Kick-off: palletizing robot arm on a gantry, for loading kiln cars

We load kilns under contract in sanitary-ware works, and our own workshop builds and maintains the machines. Lifting wet-glazed basins and bowls by hand is slow, and it injures people. We need a robot arm that travels along a gantry, takes each piece from a conveyor and sets it on a kiln car. We will build 40 a year.

What it must do
- Carry 80 kg, ware and forks together, with the centre of mass up to 200 mm off the tool's turning axis.
- Set 100 pieces an hour, day and night.
- Keep the ware upright throughout, also when power fails. Every axis must then hold its place.
- Reach at least 2,400 mm from the arm's vertical axis to the tool's axis.
- At 2,000 mm reach, bring the face that the forks bolt to anywhere from 600 to 1,400 mm above the floor.
- Travel at least 1,600 mm along the gantry. Arm and tool must each turn at least 300 degrees.

Where it stands
- The conveyor crosses under the gantry. Leave it an opening 2,400 mm wide and 1,200 mm high.
- Roof steel hangs at 4,700 mm, and nothing may rise above that.
- The supports get a strip of floor 4,300 by 800 mm, on concrete, inside a fence.
- The whole machine may weigh 2,800 kg, without its floor cabinet.
- The air carries abrasive ceramic dust and reaches 40 °C.
- Supply is 380 V three-phase, 40 A.

What it must fit
- Tools join the robot on a face to ISO 9409-1-125-6-M10. Forks are made for each ware and changed on site.

Our fitters work with a hoist and hand tools in a running factory. They must be able to grease the machine and change a motor without taking the arm off its gantry.

## Design

## What the loads come to

The hardest pose is the arm stretched straight across the gantry with 80 kg on the forks. I estimate 350 kg beyond the elbow, payload included, and 130 kg for the lower arm. About the vertical axis that makes roughly 8 kN·m of tipping, which the carriage, beam and one column must carry. At 100 pieces an hour a cycle has 36 s.

## How high the beam stands

The conveyor pushes the beam up and the roof pushes it down. With the arm's base 1,879 mm above the floor, the lowest item over the conveyor is a cable tray's bracket at 1,332 mm. The highest point, the front levelling link with the lower arm upright and the forearm 20° up, is at 4,243 mm. Raising everything by half a metre would hit the roof steel.

From that height the wrist alone can't reach a low car. At 2,000 mm reach it gets down to 1,678 mm above the floor, so the tool hangs 1,201 mm below the wrist pivot on an 89 mm tube. The fork face then reaches 477 mm.

## Keeping the ware upright

A fifth motor on the arm could level the wrist. It would add at least 15 kg at the end of the forearm, or 150 N·m at the elbow, and a fault in it would tip the ware. Two passive parallelograms do the job without control. A rear link holds an elbow bracket at a fixed angle to the ground, and a front link passes that angle on to the wrist.

The bracket also relieves the shoulder. The elbow reducer reacts on the bracket, not on the lower arm, so the shoulder only lifts the outer mass through its own 1,035 mm. Bolted to the lower arm, the elbow would pass its own 1.6 kN·m on to the shoulder and bring it above its rated torque.

## Where the elbow motor goes

A motor at the shoulder, driving the forearm by a push rod, would keep about 59 kg off the elbow. But the angle between the two arm links sweeps from 24 to 195°, and a parallelogram goes flat every 180°. At best 4.5° would remain at each end, where a 560 mm lever acts with only 44 mm. The motor therefore sits in the forearm's hub.

## Shoulder and balancer

At full forward lean the outer mass needs 350 × 9.81 × 1.031 = 3.5 kN·m and the lower arm about 0.6 more. The shoulder drive gives 25 N·m × 185 × 0.8 = 3.7 kN·m. A counterweight on a 500 mm lever would weigh 250 kg and use up most of what is left of the mass allowance. Two nested coil springs in a can pull on a crank instead: 5.8 kN on a 212 mm lever gives 1.2 kN·m. That leaves about 2.9 kN·m for the drive.

## The other axes

- Elbow: about 145 kg at 1,020 mm plus the forearm's own weight needs 1.6 kN·m; 15 × 185 × 0.8 gives 2.2.
- Waist: about 1,600 kg·m² at 1.75 rad/s² needs 2.8 kN·m; the hollow reducer is rated for 3.1.
- Tool: some 10 kg·m² at 5 rad/s² needs about 50 N·m; the drive gives 300.
- Travel: 6 N·m × 20 × 0.92 on a 33 mm pinion radius gives 3.3 kN, enough for 2 m/s² on 1,280 kg and the rotor's own inertia. Top speed is 0.5 m/s.

All reducers on the arm are cycloidal, with main bearings that carry the next link. Every motor has a brake that closes without power. The shoulder's holds 50 × 185 = 9.2 kN·m, twice what the arm needs even without its springs.

## Beam, columns and rails

The beam is a welded box, 640 wide and 195 deep, on two columns 3,260 mm apart. At mid-span the 1,280 kg carriage and arm bend it by about 0.3 mm. The columns are 300 × 200 × 8 hollow section with the long side across the beam. The tipping moment turns a column's head by 8 kN·m × 1,530 mm / EI = 0.0006 rad, or 1.6 mm at the forks.

Two size 45 rails, 480 mm apart, carry four blocks. With the arm at a slant, tipping puts up to 11 kN on one block, and weight about 4 kN more. Rails and rack lie on flat bars that are milled after the beam has been welded and stress-relieved, because welding would pull finished seats out of line.

## Castings for 40 a year

The arm's main pieces need hollow walls, bearing housings or forks that would take many hours to weld. Forty a year pays for patterns but not for dies, so they are sand castings with 1.5° of draft and mostly 3 mm of stock on machined faces. Base, turntable, lower arm, elbow bracket and rear link are ductile iron. Forearm, front link and wrist housing are A356 aluminium, since their weight loads the elbow. Bearing seats that set a link's length are finished in one clamping.

The rear link sees the most force. Leaning fully back, its 560 mm lever acts with only 219 mm, and the elbow's peak torque of 6.6 kN·m plus the wrist's moment puts 32 kN into it. The bracket's rear arm is therefore 36 mm thick, against 24 for the front arm.

Plates and covers are laser-cut and folded S235. Pins, pinions and flanges are turned.

## Dust, grease and cables

Pleated covers close the rails at both ends of the carriage. At the link pivots and elbow head the seal lips face outward, so that old grease pushes dust out. Two nipple blocks on the carriage feed the guide blocks and the rack.

A drag chain with a 250 mm bend, 9.6 times its thickest cable, feeds the carriage. The arm's cables rise through an 89 mm bore in the waist and are gripped above and below it, so a slack loop takes the twist. At the shoulder the spare conduit slides on a guide plate.

## Assembly and service

The columns are levelled on screws and grouted. Beam, rails, carriage, base with turntable, lower arm, bracket, forearm and wrist follow in that order. Base and carriage are reamed together and stay a pair. Each servo on the arm comes out with its gear after four screws and two plugs. Its brake goes with it, so at shoulder and elbow the hoist must hold the arm first. Two M12 bolts through the balancer's floor hold its springs while the crank pin is drawn.

## Check against the brief

- 80 kg, 200 mm off axis: met by the drives; castings and main bearings are to be load-tested. At full reach and waist speed, with some 9 m/s² of sideways acceleration, the tool tube sees about 50 MPa. Its end welds take that load at every swing, so their fatigue strength must be worked out; if it falls short, the tube needs a thicker wall.
- 100 pieces an hour: to be tested. Moves add up to about 16 s of the 36. For work day and night, the life of reducers and main bearings isn't shown yet and has to be calculated from their makers' ratings.
- Ware upright: not met yet. The links keep the forks level, but at 9 m/s² sideways, 0.9 of its own weight, ware that only rests on them would slide or tip, and brakes that close at speed stop it harder still. Before release, the controller must keep every move within what each ware is tested to stand on its forks, which takes some of the 20 s left in the cycle, and in a power cut the drives must bring the arm to rest as gently, on stored energy, before the brakes close.
- Axes hold without power: met. The brakes hold 9.2 kN·m against 4.1 at the shoulder, and 24 N·m × 185 = 4.4 kN·m against 1.6 at the elbow; the other driven axes lift no weight.
- Reach: met, 2,666 mm.
- Fork height at 2,000 mm reach: met, from 477 mm to above 1,400.
- Travel: met, 1,880 mm. Arm and tool turn: met, 360° each, with the forks lifted over the beam.
- Opening: met, 2,690 × 1,332 mm beside the supply cable.
- Height: met, 4,243 mm. Floor strip: met, 3,820 × 700 mm.
- Mass: about 2,500 kg estimated, to be weighed.
- Dust and 40 °C: to be tested.
- Supply: about 22 kVA estimated, or 33 A; to be measured.
- Tool face to ISO 9409-1: met, six M10 on a 125 mm circle, with an 80 mm pilot and a 10 mm dowel.
- Service on the gantry: met for greasing and motors; the time it takes is to be tested.

Some weak spots stay open. The neck behind the bracket's rear eye reaches an estimated 200 MPa at peak load and needs a fatigue sum and a strain test. A full-speed overrun at the shoulder may yield its stop lugs slightly, so they must be thickened; after any overrun they are inspected and the buffer renewed. Waist and tool have no fixed stops, only limits in the controller, and a fault there could tear the cables. The base has threads for a stop post, but the post, its dogs and a stop for the tool aren't in the model yet. They must be added, and leave each axis its 300°. Near upright, the controller must also keep the elbow short of the buffer on the lower arm's head.

design.py (build123d, millimetres) builds the pieces and their assembly, and ends with product, the parts list, where each made piece names the folder of its shop programs. Its other words: bodies: what moves as one, the first standing still; joins: how the copies of a body hold; joints: a tree, each at 0 in the pose drawn; stops: copies that meet at the end of a range; loops: pins that close a linkage; couples: gears, screws, belts and cables; springs: their two ends; cables: drawn only; order: each copy with the way it comes from, and how far; show: about six seconds of the product at work; stands: false if it is held, hung or bolted down; mounted: what a wall, door or bench holds; slings: cloth or cord fast to two bodies; yearly: how many are made in a year; spec: the ratings, loads, sizes and flows of such a product; drives: what moves each axis; tools: tool points with their payload; tolerances: datums, sizes and fits that matter, by piece. Part 1 of 6:

FILE: design.py
"""Kiln-car loading robot for 80 kg: a four-axis palletizing arm that travels on a raised beam."""

from bisect import bisect
from functools import cache
from math import acos, atan2, cos, degrees, dist, pi, radians, sin, sqrt, tan
from typing import NamedTuple

from build123d import *


UP, DOWN, NEAR, FAR, LEFT, RIGHT = (0, 0, 1), (0, 0, -1), (0, -1, 0), (0, 1, 0), (-1, 0, 0), (1, 0, 0)
PITCH = {3: 0.5, 4: 0.7, 5: 0.8, 6: 1, 8: 1.25, 10: 1.5, 12: 1.75, 16: 2, 20: 2.5}
CORE = {3: 2.5, 4: 3.3, 5: 4.2, 6: 5, 8: 6.8, 10: 8.5, 12: 10.2, 16: 14, 20: 17.5}
CLEAR = {3: 3.4, 4: 4.5, 5: 5.5, 6: 6.6, 8: 9, 10: 11, 12: 13.5, 16: 17.5, 20: 22}
SINK = {6: (11, 6.5), 8: (15, 9), 10: (18, 11), 12: (20, 13), 16: (26, 17), 20: (33, 21)}
DRAFT = 1.5  # of all sand castings
BLEND, RIM_BLEND = 6, 3  # radii where cast walls meet, and round the rims of pockets
STOCK = 3  # on cast faces that are machined
LEAD = 0.8  # lead-in chamfer of bores, spigots and shaft ends
EDGE_BREAK = 0.5  # ground off the cut edges that a hand meets
GROUND = 0.3  # what the grinder takes off a plate's face
PLAY = 0.03  # off a shaft that slides into its bore; the seats of reducers and servos are measured and recut to H7
PILOT_PLAY = 0.12  # where two milled faces only locate each other
# Beside a spigot or a round dowel, a dowel is a diamond pin, which only keeps the piece from turning about that one
DIAMONDS = {6: (1, 0.03), 10: (2.5, 0.04), 16: (3.5, 0.05)}  # by diameter: the width of its lands, and the play of its e7 head
PRESS = 0.03  # interference of a bearing, bush or seal in its seat, measured and recut to N7
BACKLASH, KEY_PLAY = 0.15, 0.3  # of the pinions' teeth, and over a key
SHEET, THICK_SHEET = 3, 6  # covers, and plates that are tapped for clamps, sockets or a switch
CORD, GROOVE_WIDTH, GROOVE_DEPTH = 3, 4, 2.3  # O-rings in faces, squeezed by 23%


# ---------------------------------------------------------------- kinds of feature

class Holes(NamedTuple):
    """Like holes: their mouths, and the way out of the metal. kind: drill, tap, tap through, ream or ream blind."""
    at: list
    out: tuple
    d: float
    depth: float
    kind: str = "drill"
    sink: tuple = ()
    fine: float = 0

    @property
    def pitch(self):
        return self.fine or PITCH[self.d]

    @property
    def drill(self):
        if "ream" in self.kind:
            return round(self.d - (0.2 if self.d < 13 else 0.5), 1)
        return self.d if "tap" not in self.kind else self.d - self.fine if self.fine else CORE[self.d]

    @property
    def blind(self):
        return self.kind in ("tap", "ream blind")

    @property
    def drilled(self):
        return self.depth + (2 * self.pitch if self.kind == "tap" else 0.5 * self.blind)


class Bore(NamedTuple):
    """A face of diameter `face` at `at`, and steps (diameter, depth) below it; the last may be open."""
    at: tuple
    out: tuple
    face: float
    steps: tuple = ()
    open: bool = False


class Spigot(NamedTuple):
    """Round steps (diameter, depth) that stand below `at`, cleared out to the diameter `clear`."""
    at: tuple
    out: tuple
    clear: float
    steps: tuple


class Groove(NamedTuple):
    """The seat of an O-ring in a face; the ring lies against its outer wall."""
    at: tuple
    out: tuple
    bore: float

    @property
    def middle(self):
        return self.bore + 2 * CORD - GROOVE_WIDTH


class Flat(NamedTuple):
    """A milled pad about `at`, with the stock that stands over it."""
    at: tuple
    out: tuple
    length: float
    width: float
    stock: float = STOCK
    corner: float = 25


class Turned(NamedTuple):
    """A round piece along z, from `top` downward: steps (diameter, length) outside and inside."""
    top: float
    outside: tuple
    inside: tuple = ()
    lead: float = LEAD

    def line(self, inner=False):
        """Points (radius, z) of one side, with a chamfer on each edge that stands out."""
        steps, way = (self.inside, -1) if inner else (self.outside, 1)
        points, z = [], self.top
        for k, (d, length) in enumerate(steps):
            before, after = (0 <= j < len(steps) and way * steps[j][0] > way * d - 2 * self.lead for j in (k - 1, k + 1))
            r, c = d / 2, self.lead
            points += [(r, z)] if before or not d else [(r - way * c, z), (r, z - c)]
            z -= length
            points += [(r, z)] if after or not d else [(r, z + c), (r - way * c, z)]
        return points

    def section(self):
        outer = self.line()
        return half_section(outer + (self.line(True)[::-1] or [(0, outer[-1][1]), (0, self.top)]))


class Seat(NamedTuple):
    """A flat bar along y, under a rail or rack; its origin is the middle of the datum shoulder's foot."""
    width: float
    hole_x: float
    pitch: float
    count: int
    d: float

    @property
    def length(self):
        return int(self.count * self.pitch) - 1

    @property
    def holes(self):
        return Holes([(self.hole_x, (k - (self.count - 1) / 2) * self.pitch, 0) for k in range(self.count)], UP, self.d, SEAT_HEIGHT)

    def middles(self, first_hole):
        return [first_hole + ((k + 0.5) * self.count - 0.5) * self.pitch for k in range(SEAT_LENGTHS)]


class Folded(NamedTuple):
    """Sheet folded across x: its outside corners (x, z), and its width along y."""
    corners: tuple
    width: float
    thickness: float = SHEET

    def sides(self):
        """The corners of both faces of the sheet, before the bends are rounded."""
        corners = [Vector(*corner) for corner in self.corners]
        ways = [(b - a).normalized() for a, b in zip(corners, corners[1:])]
        turns = [round(a.cross(b).Z) for a, b in zip(ways, ways[1:])]
        legs = [Vector(-way.Y, way.X) * turns[0] * self.thickness for way in ways]
        if len(set(turns)) > 1:
            corners = corners[:2] + [corner - legs[2] for corner in corners[2:]]
        return corners, [corners[0] + legs[0], *(c + a + b for c, a, b in zip(corners[1:], legs, legs[1:])), corners[-1] + legs[-1]]


class Servo(NamedTuple):
    name: str
    frame: float
    length: float
    spigot: float
    circle: float
    screw: int
    shaft: float
    reach: float
    kg: float

    @property
    def flange(self):
        return round(self.frame / 10)

    @property
    def key(self):
        return (10, 3) if self.shaft > 30 else (6, 2.5)

    @property
    def shaft_tap(self):
        """The DIN 332 centre hole in the shaft's end."""
        return Holes([(0, 0, -self.reach)], DOWN, *{19: (6, 16), 22: (8, 19), 35: (12, 28)}[self.shaft], "tap")


class Reducer(NamedTuple):
    """Along z from the output face; flange: diameter, from, to; bolt rings: circle, count, thread; dowels: diameter, depth, and places on x."""
    name: str
    body: float
    output: float
    length: float
    flange: tuple
    case_bolts: tuple
    output_bolts: tuple
    hollow: float
    ratio: float
    kg: float
    dowels: tuple = ()


class Pivot(NamedTuple):
    """A pin in a fork, and an eye that turns on it on two tapered roller bearings."""
    bearing: tuple
    journal: float
    seal: float
    eye: float
    cheeks: tuple
    cap: tuple
    circle: float
    nut: tuple
    sunk: bool
    gap: float = 4

    @property
    def near(self):
        return self.eye / 2 + self.gap + self.cheeks[0]

    @property
    def far(self):
        return self.eye / 2 + self.gap + self.cheeks[1]

    @property
    def seat(self):
        return self.eye / 2 - self.seal


def polar(r, angle, x=0, y=0):
    return x + r * cos(radians(angle)), y + r * sin(radians(angle))


def beside(angle, along, across, x=0, y=0):
    """A point so far along a direction, and so far to the left of it."""
    return polar(across, angle + 90, *polar(along, angle, x, y))


def ring(centre, out, circle, count, start=0):
    """Points on a bolt circle about y or z."""
    x, y, z = centre
    spots = [polar(circle / 2, start + 360 * k / count) for k in range(count)]
    return [(x + a, y + b, z) if out[2] else (x + a, y, z + b) for a, b in spots]


def bolted(centre, out, bolts, depth, kind="drill", sink=()):
    """A reducer's bolt ring, with no bolt on an axis."""
    circle, count, thread = bolts
    return Holes(ring(centre, out, circle, count, 180 / count), out, thread if "tap" in kind else CLEAR[thread], depth, kind, sink)


def servo_taps(servo, centre, out, depth, kind="tap"):
    return Holes(ring(centre, out, servo.circle, 4, 45), out, servo.screw, depth, kind)


def eye_bores(pivot, x, y, z, boss):
    """An eye's two bearing seats, and the shoulder between them."""
    d, depth = pivot.bearing[1] - PRESS, pivot.seal + pivot.bearing[2]
    return (Bore((x, y - pivot.eye / 2, z), NEAR, boss + 4, ((d, depth), (pivot.bearing[1] - 7, pivot.eye - depth)), True),
            Bore((x, y + pivot.eye / 2, z), FAR, boss + 4, ((d, depth),)))


def fork_bore(pivot, x, y, z, out=NEAR):
    return Bore((x, y + out[1] * pivot.near, z), out, pivot.cap[0] + 10, ((pivot.journal, pivot.near + pivot.far),), True)


def fork_taps(pivot, x, y, z, out=NEAR):
    return Holes(ring((x, y + out[1] * pivot.near, z), out, pivot.circle, 4), out, 6, 14, "tap")


def radial(centre, r, angle, d, depth, kind):
    """A hole in the rim of a boss whose axis runs along y."""
    (x, z), (a, b) = polar(r, angle, centre[0], centre[2]), polar(1, angle)
    return Holes([(x, centre[1], z)], (round(a, 9), 0, round(b, 9)), d, depth, kind)


def grease_way(centre, r, angle, bore):
    """A nipple's thread in the rim of an eye, and the drilling on to the room between its bearings."""
    return radial(centre, r, angle, 6, 8, "tap"), radial(centre, r, angle, 4, r - bore / 2, "drill")


def buffer_tap(size, centre, angle, along, across, y, side):
    """In a face that lies `across` a direction, and looks to its left (1) or right (-1)."""
    (x, z), (a, b) = beside(angle, along, across, *centre), polar(side, angle + 90)
    return Holes([(x, y, z)], (a, 0, b), size[2], 1.5 * size[2] + 3, "tap")


def clamp_taps(hose, at, out, angle, depth, kind="tap through"):
    """The two screws of a conduit clamp whose conduit runs at `angle`."""
    return Holes(ring(at, out, hose + 24, 2, angle + 90), out, 6, depth, kind)


# ---------------------------------------------------------------- bought units

BIG_SERVO = Servo("AC servo motor 180 frame, 7.8 kW 380 V 25 N m at 3,000 rpm, 24 V brake 50 N m, absolute encoder, thermal protector", 180, 295, 114.3, 200, 12, 35, 65, 30)
ELBOW_SERVO = Servo("AC servo motor 130 frame, 3.8 kW 380 V 15 N m, 24 V brake 24 N m, absolute encoder, thermal protector", 130, 305, 110, 145, 8, 22, 55, 15)
TRAVEL_SERVO = Servo("AC servo motor 110 frame, 1.8 kW 380 V 6 N m, 24 V brake 10 N m, absolute encoder, thermal protector", 110, 215, 95, 130, 8, 19, 50, 8)
WRIST_SERVO = Servo("AC servo motor 100 frame, 1.5 kW 380 V 4.8 N m, 24 V brake 8 N m, absolute encoder, thermal protector", 100, 195, 95, 115, 8, 19, 50, 6)
# Their screws are of class 12.9, on degreased faces: M8 at 37, M12 at 128 and M16 at 314 N m. In aluminium, which is heat-treated to T6, they take 2.5 d of thread or more.
WAIST_REDUCER = Reducer("hollow cycloidal reducer, 320 class, 3,100 N m, 35.6:1", 340, 300, 110, (390, 60, 82), (364, 16, 12), (230, 12, 16), 130, 35.6, 68, (16, 21, (-115, 115)))
ARM_REDUCER = Reducer("cycloidal reducer, 380 class, 3,700 N m, 185:1", 250, 222, 131, (295, 63, 91), (272, 16, 12), (140, 12, 16), 0, 185, 44, (16, 21, (-95, -45, 45, 95)))
WRIST_REDUCER = Reducer("cycloidal reducer, 60 class, 600 N m, 81:1", 144, 120, 76, (183, 11, 33), (162, 16, 8), (102, 12, 8), 0, 81, 9, (6, 9, (33,)))
LINK_PIVOT = Pivot((35, 62, 18), 48, 7, 56, (24, 24), (80, 10), 64, (30, 45, 9), True)  # bearings 32007, locknut KMK 6
WRIST_PIVOT = Pivot((50, 80, 20), 65, 8, 112, (32, 58), (96, 16), 80, (45, 65, 11), False)  # bearings 32010, locknut KMK 9
HEAD_BEARING, HEAD_SEAL = (200, 250, 24), (220, 250, 15)  # angular contact bearings 71840
GEAR_BEARING, SLEEVE_SEAL = (120, 150, 16), (100, 120, 12)  # ball bearing 61824
BIG_HOSE, SMALL_HOSE = 42, 32
# Polyurethane buffers for an overrun at full speed and load: diameter, height and stud. The shoulder's are of the harder grade.
SHOULDER_BUFFER, ARM_BUFFER = (63, 50, 12), (50, 25, 10)

# ---------------------------------------------------------------- gantry: the beam runs along y

BEAM_UNDER, BEAM_DEPTH, BEAM_WIDTH, BEAM_END = 1595, 195, 640, 650
BEAM_LENGTH = 3600
BEAM_TOP, BEAM_MID = BEAM_UNDER + BEAM_DEPTH, BEAM_END - BEAM_LENGTH / 2
TOP_PLATE, BOTTOM_PLATE, WEB_PLATE, END_PLATE = 20, 12, 10, 12
SEAT_BAR, SEAT_HEIGHT, SEAT_SHOULDER = 10, 5, 12  # flat bars on the beam, milled after welding and stress relief to seats with a datum shoulder
SEAT_Z = BEAM_TOP + SEAT_HEIGHT
WEB_X, WEB_HEIGHT = 270, BEAM_DEPTH - TOP_PLATE - BOTTOM_PLATE
BEAM_INNER = BEAM_LENGTH - 2 * END_PLATE
RIB_YS = [BEAM_MID + k * 900 for k in (-1, 0, 1)]
COLUMN_SECTION, COLUMN_WALL, COLUMN_CORNER = (300, 200), 8, 20
COLUMN_YS = [BEAM_MID + side * (BEAM_LENGTH / 2 - 170) for side in (1, -1)]
FOOT_PLATE, HEAD_PLATE, BEAM_PAD, GUSSET_PLATE = (700, 560, 25), (540, 320, 20), (600, 310, 20), 12
HEAD_UNDER = BEAM_UNDER - BEAM_PAD[2] - HEAD_PLATE[2]
COLUMN_LENGTH = HEAD_UNDER - FOOT_PLATE[2]
LONG_GUSSET, SHORT_GUSSET = (112, 200), (55, 190)
LONG_GUSSET_Y, SHORT_GUSSET_X = 62, 112
HEAD_BOLTS = [(x, y) for x in (-215, -70, 70, 215) for y in (-132, 132)] + [(-215, 0), (215, 0)]
ANCHORS = [(x, y) for x in (-300, 0, 300) for y in (-230, 230)]
LEVEL_TAPS = Holes([(x, y, FOOT_PLATE[2]) for x in (-300, 300) for y in (-160, 160)], UP, 20, FOOT_PLATE[2], "tap through")  # the feet are levelled, then grouted
RATING_PLATE, RATING_Z = (112, 76, 1), 1270
RATING_TAPS = Holes([(COLUMN_SECTION[0] / 2, a * 51, RATING_Z - FOOT_PLATE[2] + b * 33) for a in (-1, 1) for b in (-1, 1)], RIGHT, 3, COLUMN_WALL, "tap through")
HEAD_HOLES = Holes([(x, y, 0) for x, y in HEAD_BOLTS], DOWN, CLEAR[16], HEAD_PLATE[2])
PAD_TAPS = Holes([(x, y, 0) for x, y in HEAD_BOLTS], DOWN, 16, BEAM_PAD[2], "tap through")
DUCT_SECTION, DUCT_LENGTH, DUCT_FOOT, DUCT_Y = (60, 40, 2), 1080, 260, -45
SIGNAL_TRUNK, GROMMET_DEPTH = 14, 8  # the cable in the duct, and the plugs in its ends

STROKE, OVERRUN, SWITCH_LEAD = (-1880, 0), 85, 5  # the limit switch trips just past the working stroke; from full speed, the brake needs 76 more
TRAVEL = (STROKE[0] - OVERRUN, STROKE[1] + OVERRUN)
RAIL_X, RAIL_SECTION, RAIL_PITCH, RAIL_SCREWS, RAIL_EDGE, RAIL_START = 240, (45, 38), 105, 28, 45, -2522  # size 45 profile rail
RAIL_LENGTH = (RAIL_SCREWS - 1) * RAIL_PITCH + 2 * RAIL_EDGE
RAIL_HOLES = Holes([(0, RAIL_EDGE + k * RAIL_PITCH, RAIL_SECTION[1]) for k in range(RAIL_SCREWS)], UP, 14, RAIL_SECTION[1], sink=(20, 17))
BLOCK_SIZE, BLOCK_BOLTS, BLOCK_YS = (120, 140, 60), (100, 80), (-410, 170)
BLOCK_TAPS = Holes([(a * BLOCK_BOLTS[0] / 2, b * BLOCK_BOLTS[1] / 2, BLOCK_SIZE[2]) for a in (-1, 1) for b in (-1, 1)], UP, 12, 22, "tap through")
BLOCKS = [(side * RAIL_X, y) for side in (-1, 1) for y in BLOCK_YS]
BLOCK_DOWELS = [(RAIL_X + BLOCK_SIZE[0] / 2 + 5, y + side * 20) for y in BLOCK_YS for side in (-1, 1)]  # the datum edge of the blocks on the master rail
DRIVE_X, DRIVE_Y, RACK_MODULE, TRAVEL_TEETH, TRAVEL_RATIO = 90, -530, 3, 22, 20
RACK_TEETH, RACK_SIDE, RACK_OVER, RACK_SCREWS, RACK_HOLE_X = 236, 29, 18, 16, -15.5
RACK_PITCH = pi * RACK_MODULE
RACK_X, RACK_END = DRIVE_X - RACK_MODULE * TRAVEL_TEETH / 2, DRIVE_Y + RACK_OVER * RACK_PITCH
RACK_SPAN = RACK_TEETH * RACK_PITCH / RACK_SCREWS
RACK_HOLES = Holes([(RACK_HOLE_X, -(k + 0.5) * RACK_SPAN, RACK_SIDE) for k in range(RACK_SCREWS)], UP, CLEAR[8], RACK_SIDE, sink=(14, 9))
RACK_BACK = RACK_X + RACK_MODULE - RACK_SIDE
SEAT_LENGTHS = 4  # each seat is so many bars, end to end
RAIL_SEAT = Seat(60, RAIL_SECTION[0] / 2, RAIL_PITCH, RAIL_SCREWS // SEAT_LENGTHS, CLEAR[12])
RACK_SEAT = Seat(45, RACK_X + RACK_HOLE_X - RACK_BACK, RACK_SPAN, RACK_SCREWS // SEAT_LENGTHS, CLEAR[8])
STOP_BLOCK, STOP_SPAN, STOP_X, STRIKER_Y, BUFFER = (90, 50, 50), 60, -90, -100, (50, 75)  # the buffers take the 205 J of full speed, should the brake fail
STOP_HOLES = Holes([(x, 0, STOP_BLOCK[2]) for x in (-STOP_SPAN / 2, STOP_SPAN / 2)], UP, CLEAR[12], STOP_BLOCK[2], sink=SINK[12])
BUFFER_TAP = Holes([(0, -STOP_BLOCK[1] / 2, 27)], NEAR, 10, 18, "tap")
STOP_YS = [STRIKER_Y + end + side * (STOP_BLOCK[1] + BUFFER[1]) for end, side in zip(TRAVEL, (-1, 1))]
TRAVEL_SWITCH, TRAVEL_CAM = (-160, -500), (30, 150, 20)
TRAVEL_CAM_YS = [TRAVEL_SWITCH[1] + end + side * (TRAVEL_CAM[1] / 2 + SWITCH_LEAD) for end, side in zip(STROKE, (-1, 1))]
TRAVEL_CAM_HOLES = Holes([(0, y, TRAVEL_CAM[2]) for y in (-45, 45)], UP, CLEAR[8], TRAVEL_CAM[2], sink=SINK[8])
BEAM_TAPS = (
    Holes([(side * RAIL_X, RAIL_START + y - BEAM_MID, TOP_PLATE) for side in (-1, 1) for _, y, _ in RAIL_HOLES.at], UP, 12, TOP_PLATE, "tap through"),
    Holes([(RACK_X + x, RACK_END + y - BEAM_MID, TOP_PLATE) for x, y, _ in RACK_HOLES.at], UP, 8, TOP_PLATE, "tap through"),
    Holes([(STOP_X + x, y - BEAM_MID, TOP_PLATE) for y in STOP_YS for x, _, _ in STOP_HOLES.at], UP, 12, TOP_PLATE, "tap through"),
    Holes([(TRAVEL_SWITCH[0], cam + y - BEAM_MID, TOP_PLATE) for cam in TRAVEL_CAM_YS for _, y, _ in TRAVEL_CAM_HOLES.at], UP, 8, TOP_PLATE, "tap through"))
FRAME_XS, FRAME_DROP = (-200, 0, 200), 40
END_TAPS = Holes([(x, BEAM_DEPTH - FRAME_DROP, END_PLATE) for x in FRAME_XS], UP, 6, END_PLATE, "tap through")
CHAIN_X, CHAIN_END, CHAIN_WINDOW, CHAIN_FIXED, CHAIN_MOVING, CHAIN_BEND, CHAIN_PITCH = -450, (106, 60, 56), (88, 44), -1440, -500, -1600, 65
CHAIN_AXIS, CHAIN_R, CHAIN_DIVIDER = CHAIN_END[2] / 2, 250, 2  # the bend has 9.6 diameters of the thickest cable
CHAIN_CABLES = ((26, 1735), (11, 1710), (6, 1697), (7, 1686), (14, 1671), (5, 1657))  # diameter, and height of the gland
LANE_WIDTHS = [d + max(d / 10, 1) for d, _ in CHAIN_CABLES]
LANE_XS = [sum(LANE_WIDTHS[:k]) + (width - sum(LANE_WIDTHS)) / 2 + (k - (len(LANE_WIDTHS) - 1) / 2) * CHAIN_DIVIDER for k, width in enumerate(LANE_WIDTHS)]
CHAIN_CLAMP, CHAIN_CLAMP_Y, CHAIN_SQUEEZE = (110, 20), 40, 0.5  # a strain relief behind each end bracket
CHAIN_CLAMP_HOLES = Holes([(x, 0, CHAIN_AXIS) for x in (-49, 49)], UP, CLEAR[6], CHAIN_AXIS)
TRAY = Folded(((-68, 40), (-68, 0), (68, 0), (68, 40)), 1240)
TRAY_Y, TRAY_ARM_YS = -2000, (-1560, -2480)
CHAIN_HOLES = Holes([(x, 14, 6) for x in (-46, 46)], UP, CLEAR[6], 6)
CHAIN_BOLTS = [(x, y) for x, y, _ in CHAIN_HOLES.at] + [(x, CHAIN_CLAMP_Y) for x, _, _ in CHAIN_CLAMP_HOLES.at]
TRAY_HOLES = Holes([(x, CHAIN_FIXED + y - TRAY_Y, 0) for x, y in CHAIN_BOLTS], DOWN, CLEAR[6], SHEET)
BOX_SIZE, BOX_Y = (90, 240, 130), -850  # terminal box
WEB_TAPS = Holes([(y - BEAM_MID, WEB_HEIGHT / 2, WEB_PLATE) for y in (BOX_Y - 132, BOX_Y + 132)], UP, 6, WEB_PLATE, "tap through")
EARTH_Y, EARTH_Z, EARTH_LUG = BOX_Y - 220, 1640, 26  # the frame's earth stud
EARTH_TAP = Holes([(EARTH_Y - BEAM_MID, BEAM_TOP - TOP_PLATE - EARTH_Z, WEB_PLATE)], UP, 8, WEB_PLATE, "tap through")

# ---------------------------------------------------------------- carriage

CARRIAGE_UNDER, CARRIAGE_PLATE = SEAT_Z + BLOCK_SIZE[2], 25 - 2 * GROUND
DECK = CARRIAGE_UNDER + CARRIAGE_PLATE
CARRIAGE_X, CARRIAGE_REAR, CARRIAGE_FRONT, TONGUE_X, TONGUE_END = 370, -565, 375, 332, -660
BASE_BOLTS = [(side * x, y) for side in (-1, 1) for x, y in ((333, -290), (338, -238), (333, 235), (290, 288))]
BASE_DOWELS = [(side * 335, 185) for side in (-1, 1)]
GEARBOX_FLANGE, GEARBOX_PILOT, GEARBOX_AXIS, GEARBOX_FACE = (160, 14), (90, 24), 150, -95
GEARBOX_SHAFT, GEARBOX_KEY = 40, (12, 3)
GEARBOX_SEAT = Bore((DRIVE_X, DRIVE_Y, CARRIAGE_PLATE), UP, 0, ((GEARBOX_PILOT[0], CARRIAGE_PLATE),), True)  # sets the mesh, from the blocks' dowels
GEARBOX_HOLES = Holes(ring((0, 0, GEARBOX_FLANGE[1]), UP, 190, 4, 45), UP, CLEAR[10], GEARBOX_FLANGE[1])
PINION_UNDER, PINION_FACE, PINION_HUB = SEAT_Z + 3, 28, (58, 24)
TRAVEL_PINION = Turned(PINION_FACE + PINION_HUB[1], (PINION_HUB, (RACK_MODULE * (TRAVEL_TEETH + 2), PINION_FACE)), ((GEARBOX_SHAFT, PINION_FACE + PINION_HUB[1]),))
PINION_TAP = Holes([(PINION_HUB[0] / 2, 0, PINION_FACE + PINION_HUB[1] / 2)], RIGHT, 8, (PINION_HUB[0] - GEARBOX_SHAFT) / 2 + 1, "tap through")
SKIRT = Folded(((0, -57), (0, 0), (24, 0)), 924)
SKIRT_X, SKIRT_Y = 345, -92
SKIRT_HOLES = Holes([(16, 150 * k, -SHEET) for k in (-2.5, -1.5, -0.5, 0.5, 1.5, 2.5)], DOWN, CLEAR[6], SHEET)
HOOD_TOP, HOOD_Y = 1917, (TONGUE_END + CARRIAGE_REAR) / 2
HOOD = Folded(((-TONGUE_X - SHEET, -115), (-TONGUE_X - SHEET, 0), (TONGUE_X + SHEET, 0), (TONGUE_X + SHEET, -115)), CARRIAGE_REAR - TONGUE_END)
HOOD_NOTCH = (DRIVE_X - 85, DRIVE_X + 85, DRIVE_Y - 85 - HOOD_Y)
EDGE_Z = CARRIAGE_UNDER + CARRIAGE_PLATE / 2
HOOD_HOLES = [Holes([(side * (TONGUE_X + SHEET), y, EDGE_Z - HOOD_TOP) for y in (-22, 22)], (side, 0, 0), CLEAR[6], SHEET) for side in (-1, 1)]
CHAIN_PLATE = (-508, -300, CHAIN_MOVING - 60, CHAIN_MOVING + 55, 6)
CHAIN_PLATE_BOLTS = [(x, CHAIN_MOVING - 20) for x in (-355, -318)]
CHAIN_PLATE_TAPS = Holes([(CHAIN_X + x, CHAIN_MOVING + y, CHAIN_PLATE[4]) for x, y in CHAIN_BOLTS], UP, 6, CHAIN_PLATE[4], "tap through")
CHAIN_Z = DECK + CHAIN_PLATE[4] + CHAIN_AXIS - CHAIN_R
TRAY_UNDER = CHAIN_Z - CHAIN_R - CHAIN_AXIS - SHEET
TRAY_ARM_PLATE, TRAY_DROP = 12, BEAM_UNDER - TRAY_UNDER
TRAY_ARM = (TRAY.corners[1], (TRAY.corners[1][0], -25), (110, -50), (230, TRAY_DROP), (135, TRAY_DROP), (75, 0))  # hangs under the beam; from the middle of the tray
BELLOWS_X, BELLOWS_HEM, BELLOWS_FOLD, BELLOWS_PLEATS, BELLOWS_TOPS = 338, 1815, 40, 35, (1928, 1904)
BELLOWS_FLANGE, BELLOWS_GATE, BELLOWS_FEET = 8, (280, CARRIAGE_UNDER + 1), (296, 316)  # its end flanges, their opening, and the feet of its frames
BELLOWS_SPANS = ((BEAM_END - BEAM_LENGTH + BELLOWS_FLANGE, TONGUE_END - SHEET - BELLOWS_FLANGE), (CARRIAGE_FRONT + SHEET + BELLOWS_FLANGE, BEAM_END - BELLOWS_FLANGE))
FRAME_TOP = 1906
FLANGE_TAPS = Holes([(side * x, FRAME_TOP - 14, 0) for side in (-1, 1) for x in (200, 290)], DOWN, 6, BELLOWS_FLANGE, "tap through")
MANIFOLD, MANIFOLD_Y, MANIFOLD_SLOT, MANIFOLD_PORTS = (92, 26, 20), -525, (52, 18), (-16, 0, 16)  # over each rail: they feed guide blocks and rack
MANIFOLDS = [(side * RAIL_X, MANIFOLD_Y) for side in (-1, 1)]
MANIFOLD_HOLES = Holes([(x, 0, MANIFOLD[2]) for x in (-38, 38)], UP, CLEAR[6], MANIFOLD[2])
BRUSH = (24, 24)  # wipes grease onto the rack's teeth
BRUSH_TAP = Holes([(RACK_X + RACK_MODULE + BRUSH[0] / 2, DRIVE_Y - 100, 0)], DOWN, 8, 14, "tap")
CARRIAGE_HOLES = (
    Holes([(x + a, y + b, CARRIAGE_PLATE) for x, y in BLOCKS for a, b, _ in BLOCK_TAPS.at], UP, CLEAR[12], CARRIAGE_PLATE, sink=SINK[12]),
    Holes([(x, y, CARRIAGE_PLATE) for x, y in BASE_BOLTS], UP, 20, CARRIAGE_PLATE, "tap through"),
    Holes([(x, y, CARRIAGE_PLATE) for x, y in BASE_DOWELS], UP, 16, CARRIAGE_PLATE, "ream"),
    Holes([(DRIVE_X + x, DRIVE_Y + y, CARRIAGE_PLATE) for x, y, _ in GEARBOX_HOLES.at], UP, 10, CARRIAGE_PLATE, "tap through"),
    Holes([(STOP_X + x, STRIKER_Y, CARRIAGE_PLATE) for x, _, _ in STOP_HOLES.at], UP, 12, CARRIAGE_PLATE, "tap through"),
    Holes([(*TRAVEL_SWITCH, CARRIAGE_PLATE)], UP, 12, CARRIAGE_PLATE, "tap through", fine=1),
    Holes([(x, y, CARRIAGE_PLATE) for x, y in CHAIN_PLATE_BOLTS], UP, 8, 16, "tap"),
    Holes([(side * (SKIRT_X + x), SKIRT_Y + y, 0) for side in (-1, 1) for x, y, _ in SKIRT_HOLES.at], DOWN, 6, 12, "tap"),
    *(Holes([(side * TONGUE_X, HOOD_Y + y, CARRIAGE_PLATE / 2) for _, y, _ in HOOD_HOLES[0].at], (side, 0, 0), 6, 12, "tap") for side in (-1, 1)),
    *(Holes([(x, y, CARRIAGE_PLATE / 2) for x in FRAME_XS], out, 6, 12, "tap") for y, out in ((TONGUE_END, NEAR), (CARRIAGE_FRONT, FAR))),
    Holes([(x, y, CARRIAGE_PLATE) for x, y in BLOCK_DOWELS], UP, 10, CARRIAGE_PLATE, "ream"), BRUSH_TAP,
    Holes([(x + a, y + b, CARRIAGE_PLATE) for x, y in MANIFOLDS for a, b, _ in MANIFOLD_HOLES.at], UP, 6, 13, "tap"))

# ---------------------------------------------------------------- the arm's axes: x forward, y along the joints, z up from the base's face

WAIST_ANGLE, LEAN, DIP = 11, 13, 22
SHOULDER, LOWER_ARM, FOREARM, TOOL_OFFSET = (390, 665), 1035, 1020, 225
ELBOW = polar(LOWER_ARM, 90 + LEAN, *SHOULDER)
WRIST = polar(FOREARM, -DIP, *ELBOW)
REAR_ANGLE, FRONT_ANGLE = 153, 42
REAR_LEVER, FRONT_LEVER = polar(560, REAR_ANGLE), polar(375, FRONT_ANGLE)
REAR_Y, FRONT_Y, BALANCER_Y = 208, 150, 154
HORN_EYE = (SHOULDER[0] + REAR_LEVER[0], SHOULDER[1] + REAR_LEVER[1])
TRUNNION, CRANK = (-365, 680), 215
CRANK_PIN = polar(CRANK, 180 + LEAN, *SHOULDER)
BALANCER_SPAN, BALANCER_TILT = dist(TRUNNION, CRANK_PIN), degrees(atan2(CRANK_PIN[1] - TRUNNION[1], CRANK_PIN[0] - TRUNNION[0]))

# ---------------------------------------------------------------- base

BASE_R, BASE_HEIGHT, BASE_WALL, BASE_REAR, BASE_FOOT = 360, 200, 14, (235, -410, 20), 38
FOOT_CORNERS = ((365, 320, 20), (-365, 320, 20), (-365, -320, 20), (-265, -440, 20), (265, -440, 20), (365, -320, 20))
NECK_R, NECK_BORE, NECK_TOP, SEAT_UNDER, SEAT_FLOOR, SEAT_R = 212, 199, 310, 202, 226, 162
WAIST_Z = 235  # the reducer's output face
TUNNEL_YS, TUNNEL_Z, TUNNEL_SIZE, TUNNEL_WALL, TUNNEL_LIP = (-325, 225), 141, (170, 82), 12, 164
DRAIN_YS, DRAIN_Z, DRAIN_SIZE = (-345, -200), 56, (38, 13)
# Half-round ribs inside the wall lead from risers on the sole to the front tunnel's ends and the panel's boss: x, y and height
FEED_RIB_R, FEED_RIBS = 22, [(*polar(BASE_R - BASE_WALL, angle), height) for angle, height in ((69, 120), (111, 120), (166, 66))]
FEED_PAD = (90, 50, 24)  # under the roof: it feeds the rear tunnel's edge from the neck; width at root and crown, and thickness with the roof
PANEL_X, PANEL_Y, PANEL_Z, PANEL_SIZE, PANEL_WINDOW = -364, -50, 116, (240, 146), (200, 110)
PANEL_BOLTS = [(a * 110, b * 55) for a in (-1, 1) for b in (-1, 1)]
SOCKETS, SOCKET_LENGTHS = [(-47, 28), (58, 28)], (93, 73)  # a size 16B connector for power and brakes, and a 10B for signals
SOCKET_CUTOUTS = [(length - 7, 35) for length in SOCKET_LENGTHS]
SOCKET_BOLTS = [[(a * (length / 2 + 5), b * 16) for a in (-1, 1) for b in (-1, 1)] for length in SOCKET_LENGTHS]
OUTLET_PAD = 36  # the panel's boss runs on so far, for the outlet of the waist's old grease
WALL_OUTLET = Holes([(PANEL_X, PANEL_Y + (PANEL_SIZE[0] + OUTLET_PAD) / 2, 160)], LEFT, 10, 38, "tap through", fine=1)
BOARD_AT, BOARD_SIZE, BOARD_SPACER, SPACER_STUD = (0, -36), (130, 50, 1.6), 10, 8  # outside the plate, so that the cell is changed under a lid
BATTERY_BOX, BATTERY_WALL, BATTERY_LEAD = (166, 64, 38), 2, (74, 4, 8)  # the lead's place, its diameter and its grommet's
LID_TAPS = Holes([(a * 77, b * 26, BATTERY_BOX[2]) for a in (-1, 1) for b in (-1, 1)], UP, 4, 10, "tap")
BOARD_PLUG, BOARD_CELL, CELL_PEGS = (50, 0), -48, (10.4, 27.4)  # its socket, and its cell holder with two pegs
BOARD_BOLTS = [(a * 60, b * 20) for a in (-1, 1) for b in (-1, 1)]
PANEL_TAPS = (Holes([(x + a, y + b, THICK_SHEET) for (x, y), bolts in zip(SOCKETS, SOCKET_BOLTS) for a, b in bolts], UP, 4, THICK_SHEET, "tap through"),
              Holes([(BOARD_AT[0] + a, BOARD_AT[1] + b, THICK_SHEET) for a, b in BOARD_BOLTS], UP, 3, THICK_SHEET, "tap through"))
SWITCH_ANGLE, SWITCH_R, SWITCH_Z = 228, 304, 284
SWITCH_BRACKET = Folded(((0, 98), (0, 0), (42, 0)), 40, THICK_SHEET)
SWITCH_HOLES = (Holes([(30, y, THICK_SHEET) for y in (-10, 10)], UP, CLEAR[6], THICK_SHEET), Holes([(0, 0, SWITCH_Z - BASE_HEIGHT)], LEFT, 12, THICK_SHEET, "tap through", fine=1))
SLEEVE_SEAT, SLEEVE_TOP, SLEEVE_PRESS = 20, 418, 0.1
SLEEVE_LENGTH = SLEEVE_TOP - WAIST_Z + SLEEVE_SEAT
SLEEVE_BORE = 89
SLEEVE = Turned(SLEEVE_TOP, ((SLEEVE_SEAL[0], SLEEVE_LENGTH),), ((SLEEVE_BORE, SLEEVE_LENGTH),), 1.5)
HARNESS = ((14, 2, -14), (7, 14, -11), (14, 2, 14), (7, 14, 11), (18, -12, 0), (12, 13, 0))  # cables in the sleeve, power and signal in turn: diameter, x, y
GRIP, GRIP_FLANGE, GRIP_SPAN = (50, 24), (58, 6), 72
HARNESS_FOOT, HARNESS_FOOT_XY = Folded(((0, 136), (0, 0), (42, 0)), 76), (-172, 15)  # hangs from the base's ceiling, and holds the lower grip before the window
HARNESS_FOOT_SCREWS = Holes([(28, y, SHEET) for y in (-22, 22)], UP, CLEAR[6], SHEET)
# The harness has two slack loops: x, y, z, heading and rise. The first lets the connector plate come 300 off the base.
# The second lies between the two grips, and is untwisted at the middle of the waist's range
SERVICE_LOOP = ((-235, -160, 48, -75, -10), (-195, -265, 32, -55, 0), (-110, -305, 30, 5, 0), (-45, -235, 38, 80, 12), (-42, -135, 72, 92, 22), (-58, -45, 105, 112, 14), (-110, 8, 116, 158, 0))
HARNESS_LOOP = ((-238, 38, 100, 128, -30), (-256, 98, 58, 85, -30), (-210, 185, 32, 42, 0), (-70, 240, 30, 2, 0), (75, 205, 30, -35, 0), (140, 100, 32, -85, 5), (105, 15, 55, -145, 25),
                (25, -2, 118, -180, 55), (0, 0, 200, -180, 90))
BASE_BORE = Bore((0, 0, WAIST_Z + 6), UP, 2 * SEAT_R + 6, ((WAIST_REDUCER.output, 6), (SLEEVE_SEAL[0] - SLEEVE_PRESS, 6 + SLEEVE_SEAT), (SLEEVE_BORE, WAIST_Z + 6 - SEAT_UNDER)), True)
CARRIER_GROOVE = Groove((0, 0, 0), DOWN, 150)  # in the waist reducer's output face
BASE_EARTH_TAP = Holes([(-290, -150, BASE_HEIGHT)], UP, 8, BASE_WALL + 1, "tap through")
BASE_FOOT_HOLES = Holes([(x, y, BASE_FOOT) for x, y in BASE_BOLTS], UP, CLEAR[20], BASE_FOOT, sink=SINK[20])
BASE_SEAT_HOLES = bolted((0, 0, SEAT_UNDER), DOWN, WAIST_REDUCER.output_bolts, WAIST_Z - SEAT_UNDER, sink=(28, STOCK))  # spot-faced
BASE_SEAT_DOWELS = Holes([(x, 0, SEAT_UNDER) for x in WAIST_REDUCER.dowels[2]], DOWN, WAIST_REDUCER.dowels[0], WAIST_Z - SEAT_UNDER, "ream")
BASE_GRIP_TAPS = Holes([(HARNESS_FOOT_XY[0] + x, HARNESS_FOOT_XY[1] + y, SEAT_UNDER) for x, y, _ in HARNESS_FOOT_SCREWS.at], DOWN, 6, 12, "tap")
BASE_OUTLET = Holes([(-60, 0, SEAT_UNDER)], DOWN, 10, WAIST_Z - SEAT_UNDER, "tap through", fine=1)  # drains the waist reducer at its lowest point
BASE_STOP_TAPS = Holes(ring((*polar(265, 165), BASE_HEIGHT), UP, STOP_SPAN, 2, 165), UP, 12, BASE_WALL + 1, "tap through")  # for a stop post, where a cell limits the waist's swing by dogs in the notched ring
BASE_HOLES = (
    BASE_FOOT_HOLES, BASE_SEAT_HOLES,
    Holes([(x, y, BASE_FOOT) for x, y in BASE_DOWELS], UP, 16, BASE_FOOT, "ream"),
    Holes([(PANEL_X, PANEL_Y + a, PANEL_Z + b) for a, b in PANEL_BOLTS], LEFT, 6, 12, "tap"),
    Holes([(*polar(y, SWITCH_ANGLE + 90, *polar(SWITCH_R + x, SWITCH_ANGLE)), BASE_HEIGHT) for x, y, _ in SWITCH_HOLES[0].at], UP, 6, 10, "tap"),
    BASE_EARTH_TAP, BASE_OUTLET, WALL_OUTLET, BASE_STOP_TAPS, BASE_SEAT_DOWELS, BASE_GRIP_TAPS)

# ---------------------------------------------------------------- turntable

DRUM_R, DRUM_UNDER, DECK_Z, DECK_RIDGE = 240, WAIST_Z + WAIST_REDUCER.flange[2], 392, 402
NOSE_X, NOSE_Y, NOSE_UNDER, NOSE_RIB = 312, 92, 368, 14
SHELF, SHELF_UNDER = (-252, 122, 255), 360  # carries horn and yoke
DRUM_HOLLOW = (198, 222, 362)  # lightens the drum from below
CROWN_R, CROWN_Z = 86, 410
HUB_R, HOUSING_NEAR, HOUSING_FAR, HOUSING_WEB = 165, -60, 85, (-8, 20)
HOUSING_RECESS, FLANGE_ROOM = 148, 152
SHOULDER_OUTPUT_Y, SEAT_DEPTH, MOTOR_WALL = ARM_REDUCER.length, 43, 25  # the motors' screws end blind in that wall, short of the grease
SHOULDER_SEAT_Y = SHOULDER_OUTPUT_Y - ARM_REDUCER.flange[2]
SHOULDER_MOTOR_Y = SHOULDER_SEAT_Y - SEAT_DEPTH - MOTOR_WALL
LEG = ((165, 385, 12), (268, 385, 12))
LEG_POCKETS = (((206, 414, 8), (256, 414, 8), (256, 536, 8), (226, 590, 8)), ((284, 420, 6), (326, 452, 6), (326, 494, 6), (284, 516, 6)))
LEG_FLOORS = (HOUSING_WEB, (40,))  # the second is cast from the near side only: behind it stands the back stop
LEG_DIMPLE = ((349, 494, 4), (353, 462, 4), (388, 486, 4))
SHOULDER_RANGE, SHOULDER_STOPS = (-40, 85), (-40.5, 86)  # lean from upright, and where the buffers are met: they stop the arm in 5.5 more, before the links touch or the balancer's springs close
LUG_ANGLE, LUG_R, LUG_Y = 47, 215, 52  # the face of the arm's lug, and the middle of its buffer
STOP_ANGLE = LUG_ANGLE - SHOULDER_STOPS[1]
STOP_LUG, STOP_LIP = (((420, 530), (458, 472), (548, 444), *(beside(STOP_ANGLE, along, -drop, *SHOULDER) for along in (260, 145))) for drop in (SHOULDER_BUFFER[1] - 1.5, 28))
STOP_LIP_Y = 10
STOP_LUG_TAP = buffer_tap(SHOULDER_BUFFER, SHOULDER, STOP_ANGLE, LUG_R, -SHOULDER_BUFFER[1], LUG_Y, 1)
# Leaning back, a heel on the crank meets a second buffer, on a lug that is cast on the leg's far side
CRANK_R, CRANK_HEEL, BACK_ANGLE, BACK_Y = 44, 50, 180 - SHOULDER_STOPS[0], 113
BACK_SEAT = CRANK_HEEL + SHOULDER_BUFFER[1]
BACK_LUG = ((HOUSING_FAR - 5, 150, 258, 46), (BACK_Y + 34, 178, 250, 14))  # root and tip: y, from and to along its face, and thickness
BACK_POCKET = (172, 260, CRANK_HEEL, BACK_Y - 42)  # room for the buffer to bulge: from and to, its other side and its floor
BACK_LUG_TAP = buffer_tap(SHOULDER_BUFFER, SHOULDER, BACK_ANGLE, LUG_R, BACK_SEAT, BACK_Y, -1)
# The shoulder's slack conduit lies on a guide plate under the shelf, and slides outward on it as the arm leans forward
GUIDE_OUTLINE = ((-468, 40, 14), (-236, 96, 8), (115, 215, 8), (172, 262, 8), (-195, 690, 20), (-420, 665, 120), (-545, 400, 200))
GUIDE_WINDOWS = ((-340, 190, -430, 300, 80), (-300, 335, -425, 490, 90), (-165, 340, -345, 570, 90), (-25, 335, -225, 575, 80))
GUIDE_CLAMP, GUIDE_ANGLE = (-425, 70), 105
GUIDE_TAPS = Holes([(x, y, SHELF_UNDER) for x, y in ((-238, 122), (-238, 190), (-195, 241), (-130, 241), (108, 241))], DOWN, 8, 18, "tap")
EDGE_TRIM = (520, 12, 1.5)  # on its front edge: length, depth and wall
DRUM_PAD, DRUM_PLUG = (-34, -8, 356, 374), (-21, 1 - DRUM_R, 384)
DRUM_FILLER = (Holes([DRUM_PLUG], NEAR, 10, 12, "tap"), Holes([DRUM_PLUG], NEAR, 8, 70))  # leads to the pinion's room
BRIDGE, BRIDGE_R = Folded(((30, 0), (0, 0), (0, 46), (-104, 46)), 76), 57  # holds the harness over the sleeve
BRIDGE_SCREWS = Holes([(18, y, SHEET) for y in (-16, 16)], UP, CLEAR[6], SHEET)
BRIDGE_TURN = 90
GEAR_MODULE, WAIST_TEETH, GEAR_Z, GEAR_FACE = 2.5, (20, 100), 349, 22
WAIST_MOTOR = (0, -GEAR_MODULE * sum(WAIST_TEETH) / 2, 470)
PEDESTAL_NECK, PEDESTAL_PLATE, PEDESTAL_PILOT, PEDESTAL_CIRCLE = 124, 25, (72, 4), 92
GEAR_ROOF = GEAR_Z + GEAR_FACE + 3
GEAR_SEAT, GEAR_RELIEF = GEAR_ROOF + GEAR_BEARING[2] - DRUM_UNDER, (142, 2)  # the shoulder touches the bearing's outer ring only
TURNTABLE_UNDERSIDE = Bore((0, 0, DRUM_UNDER), DOWN, 2 * DRUM_R + 6, ((WAIST_REDUCER.body, 31), (270, GEAR_ROOF - DRUM_UNDER), (GEAR_BEARING[1] - PRESS, GEAR_SEAT),
                                                                    (GEAR_RELIEF[0], GEAR_SEAT + GEAR_RELIEF[1]), (108, CROWN_Z - DRUM_UNDER)), True)
TURNTABLE_CROWN = Bore((0, 0, CROWN_Z), UP, 2 * CROWN_R + 2, ((SLEEVE_SEAL[1] - PRESS, SLEEVE_SEAL[2]),))

PEDESTAL_SEAT = Bore((*WAIST_MOTOR[:2], DECK_Z), UP, PEDESTAL_NECK + 4, ((PEDESTAL_PILOT[0], PEDESTAL_PILOT[1] + 1), (62, DECK_Z - GEAR_Z + 4)))
SHOULDER_MOTOR_SEAT = Bore((SHOULDER[0], SHOULDER_MOTOR_Y, SHOULDER[1]), NEAR, 280, ((BIG_SERVO.spigot, 5), (80, MOTOR_WALL)), True)
SHOULDER_REDUCER_SEAT = Bore((SHOULDER[0], SHOULDER_SEAT_Y, SHOULDER[1]), FAR, 298, ((ARM_REDUCER.body, SEAT_DEPTH),))
DECK_FLATS = (Flat((-206, 142, DECK_Z), UP, 168, 296, 11), Flat((-10, 215, DECK_Z), UP, 280, 150, 8))
RING_R, RING_PLATE, RING_NOTCHES, RING_NOTCH, RING_BOLTS, NOTCH_TAP_R = (215, 285), 20, 24, (36, 36, 12), (462, 12, 8), 268
NOTCH_ANGLES = [(k + 0.5) * 360 / RING_NOTCHES for k in range(RING_NOTCHES // 2)]
RING_TURN = 180 / RING_NOTCHES
RING_HOLES = (Holes(ring((0, 0, 0), DOWN, RING_BOLTS[0], RING_BOLTS[1], 15)[:RING_BOLTS[1] // 2], DOWN, CLEAR[8], RING_PLATE),
              Holes([(*polar(NOTCH_TAP_R, a), RING_NOTCH[2]) for a in NOTCH_ANGLES], DOWN, 8, RING_PLATE - RING_NOTCH[2], "tap through"))
CAM_R, CAM_ANGLE, CAM_PLATE, CAM_TURN = (250, 286), 11, 20, -RING_TURN
CAM_HOLES = Holes([(*polar(NOTCH_TAP_R, a), 0) for a in (-RING_TURN, RING_TURN)], DOWN, CLEAR[8], CAM_PLATE)
FOOT_THICK = 25
HORN_BOLTS = [(x, y) for x in (-100, -5, 90) for y in (168, 241)]
HORN_DOWELS = [(x, 241) for x in (-76, 66)]  # they fix the rear parallelogram's lever
YOKE_BOLTS = [(x, BALANCER_Y + y) for x in (-226, -160) for y in (-74, 0, 74)]
WAIST_GREASE = Holes([(*polar(112, a), DECK_RIDGE - 2) for a in (-20, -160)], UP, 6, DECK_RIDGE - 2 - GEAR_ROOF, "tap through", (14, 4))
SHOULDER_GREASE = Holes(ring(SHOULDER_MOTOR_SEAT.at, NEAR, 224, 2), NEAR, 6, MOTOR_WALL, "tap through")
TURNTABLE_HOLES = dict(
    case=bolted((0, 0, DRUM_UNDER), DOWN, WAIST_REDUCER.case_bolts, 22, "tap"),
    ring=Holes(ring((0, 0, DRUM_UNDER), DOWN, RING_BOLTS[0], RING_BOLTS[1], 15 + RING_TURN), DOWN, 8, 18, "tap"),
    pedestal=Holes(ring(PEDESTAL_SEAT.at, UP, PEDESTAL_CIRCLE, 4, 45), UP, 8, 13, "tap"),
    feet=Holes([(x, y, DECK_Z) for x, y in HORN_BOLTS + YOKE_BOLTS], UP, 12, 20, "tap"),
    dowels=Holes([(x, y, DECK_Z) for x, y in HORN_DOWELS], UP, 10, DECK_Z - SHELF_UNDER, "ream"),
    motor=servo_taps(BIG_SERVO, SHOULDER_MOTOR_SEAT.at, NEAR, 15),
    reducer=bolted(SHOULDER_REDUCER_SEAT.at, FAR, ARM_REDUCER.case_bolts, 26, "tap"),
    waist_grease=WAIST_GREASE, shoulder_grease=SHOULDER_GREASE, buffer=STOP_LUG_TAP, filler=DRUM_FILLER[0], filler_way=DRUM_FILLER[1],
    back_buffer=BACK_LUG_TAP, guide=GUIDE_TAPS,
    bridge=Holes([(*beside(BRIDGE_TURN, BRIDGE_R + x, y), CROWN_Z) for x, y, _ in BRIDGE_SCREWS.at], UP, 6, 12, "tap"),
    zero=radial((SHOULDER[0], 62, SHOULDER[1]), HUB_R - 1.5, 90, 8, HUB_R - FLANGE_ROOM, "ream"),  # takes the plunger of the zeroing gauge
    vents=Holes([(*polar(sum(DRUM_HOLLOW[:2]) / 2, a), DECK_RIDGE) for a in (30, -35, -145, -165)], UP, CLEAR[6], DECK_RIDGE - DRUM_HOLLOW[2] + 1))
PEDESTAL_HEIGHT = WAIST_MOTOR[2] - DECK_Z
PEDESTAL_TOP = Bore((0, 0, PEDESTAL_HEIGHT), UP, 250, ((BIG_SERVO.spigot, 5), (62, PEDESTAL_HEIGHT + PEDESTAL_PILOT[1])), True)
PEDESTAL_END = Bore((0, 0, -PEDESTAL_PILOT[1]), DOWN, PEDESTAL_NECK + 6)
PEDESTAL_SPIGOT = Spigot(PEDESTAL_END.at, DOWN, PEDESTAL_NECK + 6, ((PEDESTAL_PILOT[0] - PILOT_PLAY, PEDESTAL_PILOT[1]),))
PEDESTAL_GROOVE = Groove((0, 0, 0), DOWN, 108)
PEDESTAL_HOLES = (servo_taps(BIG_SERVO, PEDESTAL_TOP.at, UP, PEDESTAL_PLATE, "tap through"),
                  Holes(ring((0, 0, PEDESTAL_HEIGHT - 5), UP, PEDESTAL_CIRCLE, 4, 45), UP, CLEAR[8], PEDESTAL_HEIGHT - 5, sink=(15, 14)))
PINION_SOCKET, PINION_RELIEF, WAIST_PINION_FACE = 52, (43, 5), (GEAR_Z - 2 - WAIST_MOTOR[2], 26)
WAIST_PINION = Turned(PINION_SOCKET - BIG_SERVO.reach, ((54, 61), (42, 23), (GEAR_MODULE * (WAIST_TEETH[0] + 2), WAIST_PINION_FACE[1])),
                      ((BIG_SERVO.shaft, PINION_SOCKET), (CLEAR[12], 45), SINK[12]))

# ---------------------------------------------------------------- link horn, balancer and its yoke

HORN_WALL, HORN_FOOT, HORN_R = (188, 226), (-125, 115, 152, 255), 60
HORN_SHIFT = (10, 210)  # the boss stands back from its bore, clear of the lower arm on its buffer
HORN_BOSS = polar(*HORN_SHIFT, *HORN_EYE)
HORN_OUTLINE = ((*HORN_BOSS, HORN_R - 14), (-532, 720, -400), (-108, 412, 14), (98, 412, 14))
HORN_PANEL = ((-98, 450, 14), (66, 450, 14), (-56, 810, 14), (-106, 810, 14))
HORN_BORES = eye_bores(LINK_PIVOT, HORN_EYE[0], REAR_Y, HORN_EYE[1], 2 * (HORN_R + HORN_SHIFT[0]))
HORN_GREASE = grease_way((HORN_EYE[0], REAR_Y, HORN_EYE[1]), HORN_R + HORN_SHIFT[0], HORN_SHIFT[1], HORN_BORES[0].steps[1][0])
HORN_SOLE = Flat((-5, 203, DECK_Z), DOWN, 300, 160)
HORN_LEDGES = [Flat((-5, y + side * 28, DECK_Z + FOOT_THICK - 2), UP, 300, 50, 6, 1) for y, side in zip(HORN_WALL, (-1, 1))]
HORN_HOLES = Holes([(x, y, DECK_Z + FOOT_THICK - 2) for x, y in HORN_BOLTS], UP, CLEAR[12], FOOT_THICK - 2)
HORN_DOWEL_HOLES = HORN_HOLES._replace(at=[(x, y, HORN_HOLES.at[0][2]) for x, y in HORN_DOWELS], d=10, kind="ream")
HORN_TOOLING = Holes([(x, HORN_WALL[0] + 8, z) for x, z in ((-82, 468), (-60, 650), (38, 468), (-80, 792))], NEAR, CLEAR[6], HORN_WALL[1] - HORN_WALL[0] - 8)
CAN_R, CAN_BORE, CAN_REAR, CAN_FRONT, CAN_END, CAN_RIM, CAN_VENT, CAN_BOSS = 98, 86, -270, 170, 14, (104, 30), 50, (70, 112)
YOKE_GAP, YOKE_CHEEK, YOKE_R, YOKE_FOOT = CAN_BOSS[1] + 4, 24, 64, (-250, -135)
YOKE_SIDE = YOKE_GAP + YOKE_CHEEK
TRUNNION_BUSH, TRUNNION_SHANK, TRUNNION_FLANGE, TRUNNION_CIRCLE = (30, 36, 18), 40, (112, 10), 88
YOKE_BORES = [Bore((TRUNNION[0], BALANCER_Y + side * YOKE_SIDE, TRUNNION[1]), (0, side, 0), 2 * YOKE_R, ((TRUNNION_SHANK, YOKE_CHEEK),), True) for side in (-1, 1)]
YOKE_TAPS = [Holes(ring(bore.at, bore.out, TRUNNION_CIRCLE, 4, 15), bore.out, 8, 14, "tap") for bore in YOKE_BORES]
YOKE_SOLE = Flat((-192, BALANCER_Y, DECK_Z), DOWN, 170, 340)
YOKE_HOLES = Holes([(x, y, DECK_Z + FOOT_THICK + 2) for x, y in YOKE_BOLTS], UP, CLEAR[12], FOOT_THICK + 2, sink=(22, 4))
YOKE_TOOLING = (*(Holes([(x, BALANCER_Y + side * (YOKE_SIDE - 2), z) for x, z in ((-222, 480), (-290, 580))], (0, side, 0), CLEAR[6], YOKE_CHEEK - 2) for side in (-1, 1)),
                Holes([(YOKE_SOLE.at[0], BALANCER_Y + y, DECK_Z + FOOT_THICK + 3) for y in (-37, 37)], UP, CLEAR[6], FOOT_THICK + 9))
TRUNNION_PIN = Turned(26, ((56, 16), TRUNNION_FLANGE, (TRUNNION_SHANK - PLAY, YOKE_SIDE - CAN_BOSS[1] - 0.2), (TRUNNION_BUSH[0] - 0.06, TRUNNION_BUSH[2])))
TRUNNION_HOLES = Holes(ring((0, 0, TRUNNION_FLANGE[1]), UP, TRUNNION_CIRCLE, 4), UP, CLEAR[8], TRUNNION_FLANGE[1])
ROD_D, ROD_BUSH, CAP_CIRCLE, CAP_PLATE, CAP_NOSE, CAP_SPIGOT = 35, (35, 44, 40), 192, 16, (64, 25), (178, 6)
CAN_MOUTH = Bore((0, 0, CAN_FRONT), UP, 2 * CAN_RIM[0] + 6, ((CAP_SPIGOT[0], CAP_SPIGOT[1] + 1),))
CAN_SEATS = [Bore((0, side * CAN_BOSS[1], 0), (0, side, 0), CAN_BOSS[0] + 6, ((TRUNNION_BUSH[1] - PRESS, TRUNNION_BUSH[2] + 1),)) for side in (-1, 1)]
CAN_TAPS = Holes(ring(CAN_MOUTH.at, UP, CAP_CIRCLE, 8, 22.5), UP, 8, 18, "tap")
CAN_JACK_TAPS = Holes([(x, 0, CAN_REAR + 2) for x in (-52, 52)], DOWN, 12, CAN_END + 1, "tap through")  # two bolts push the piston out while the rod is pinned
SPRING_PILOTS = ((136, 7), (106, 13))  # on piston and cap: the first centres the outer spring and carries the inner
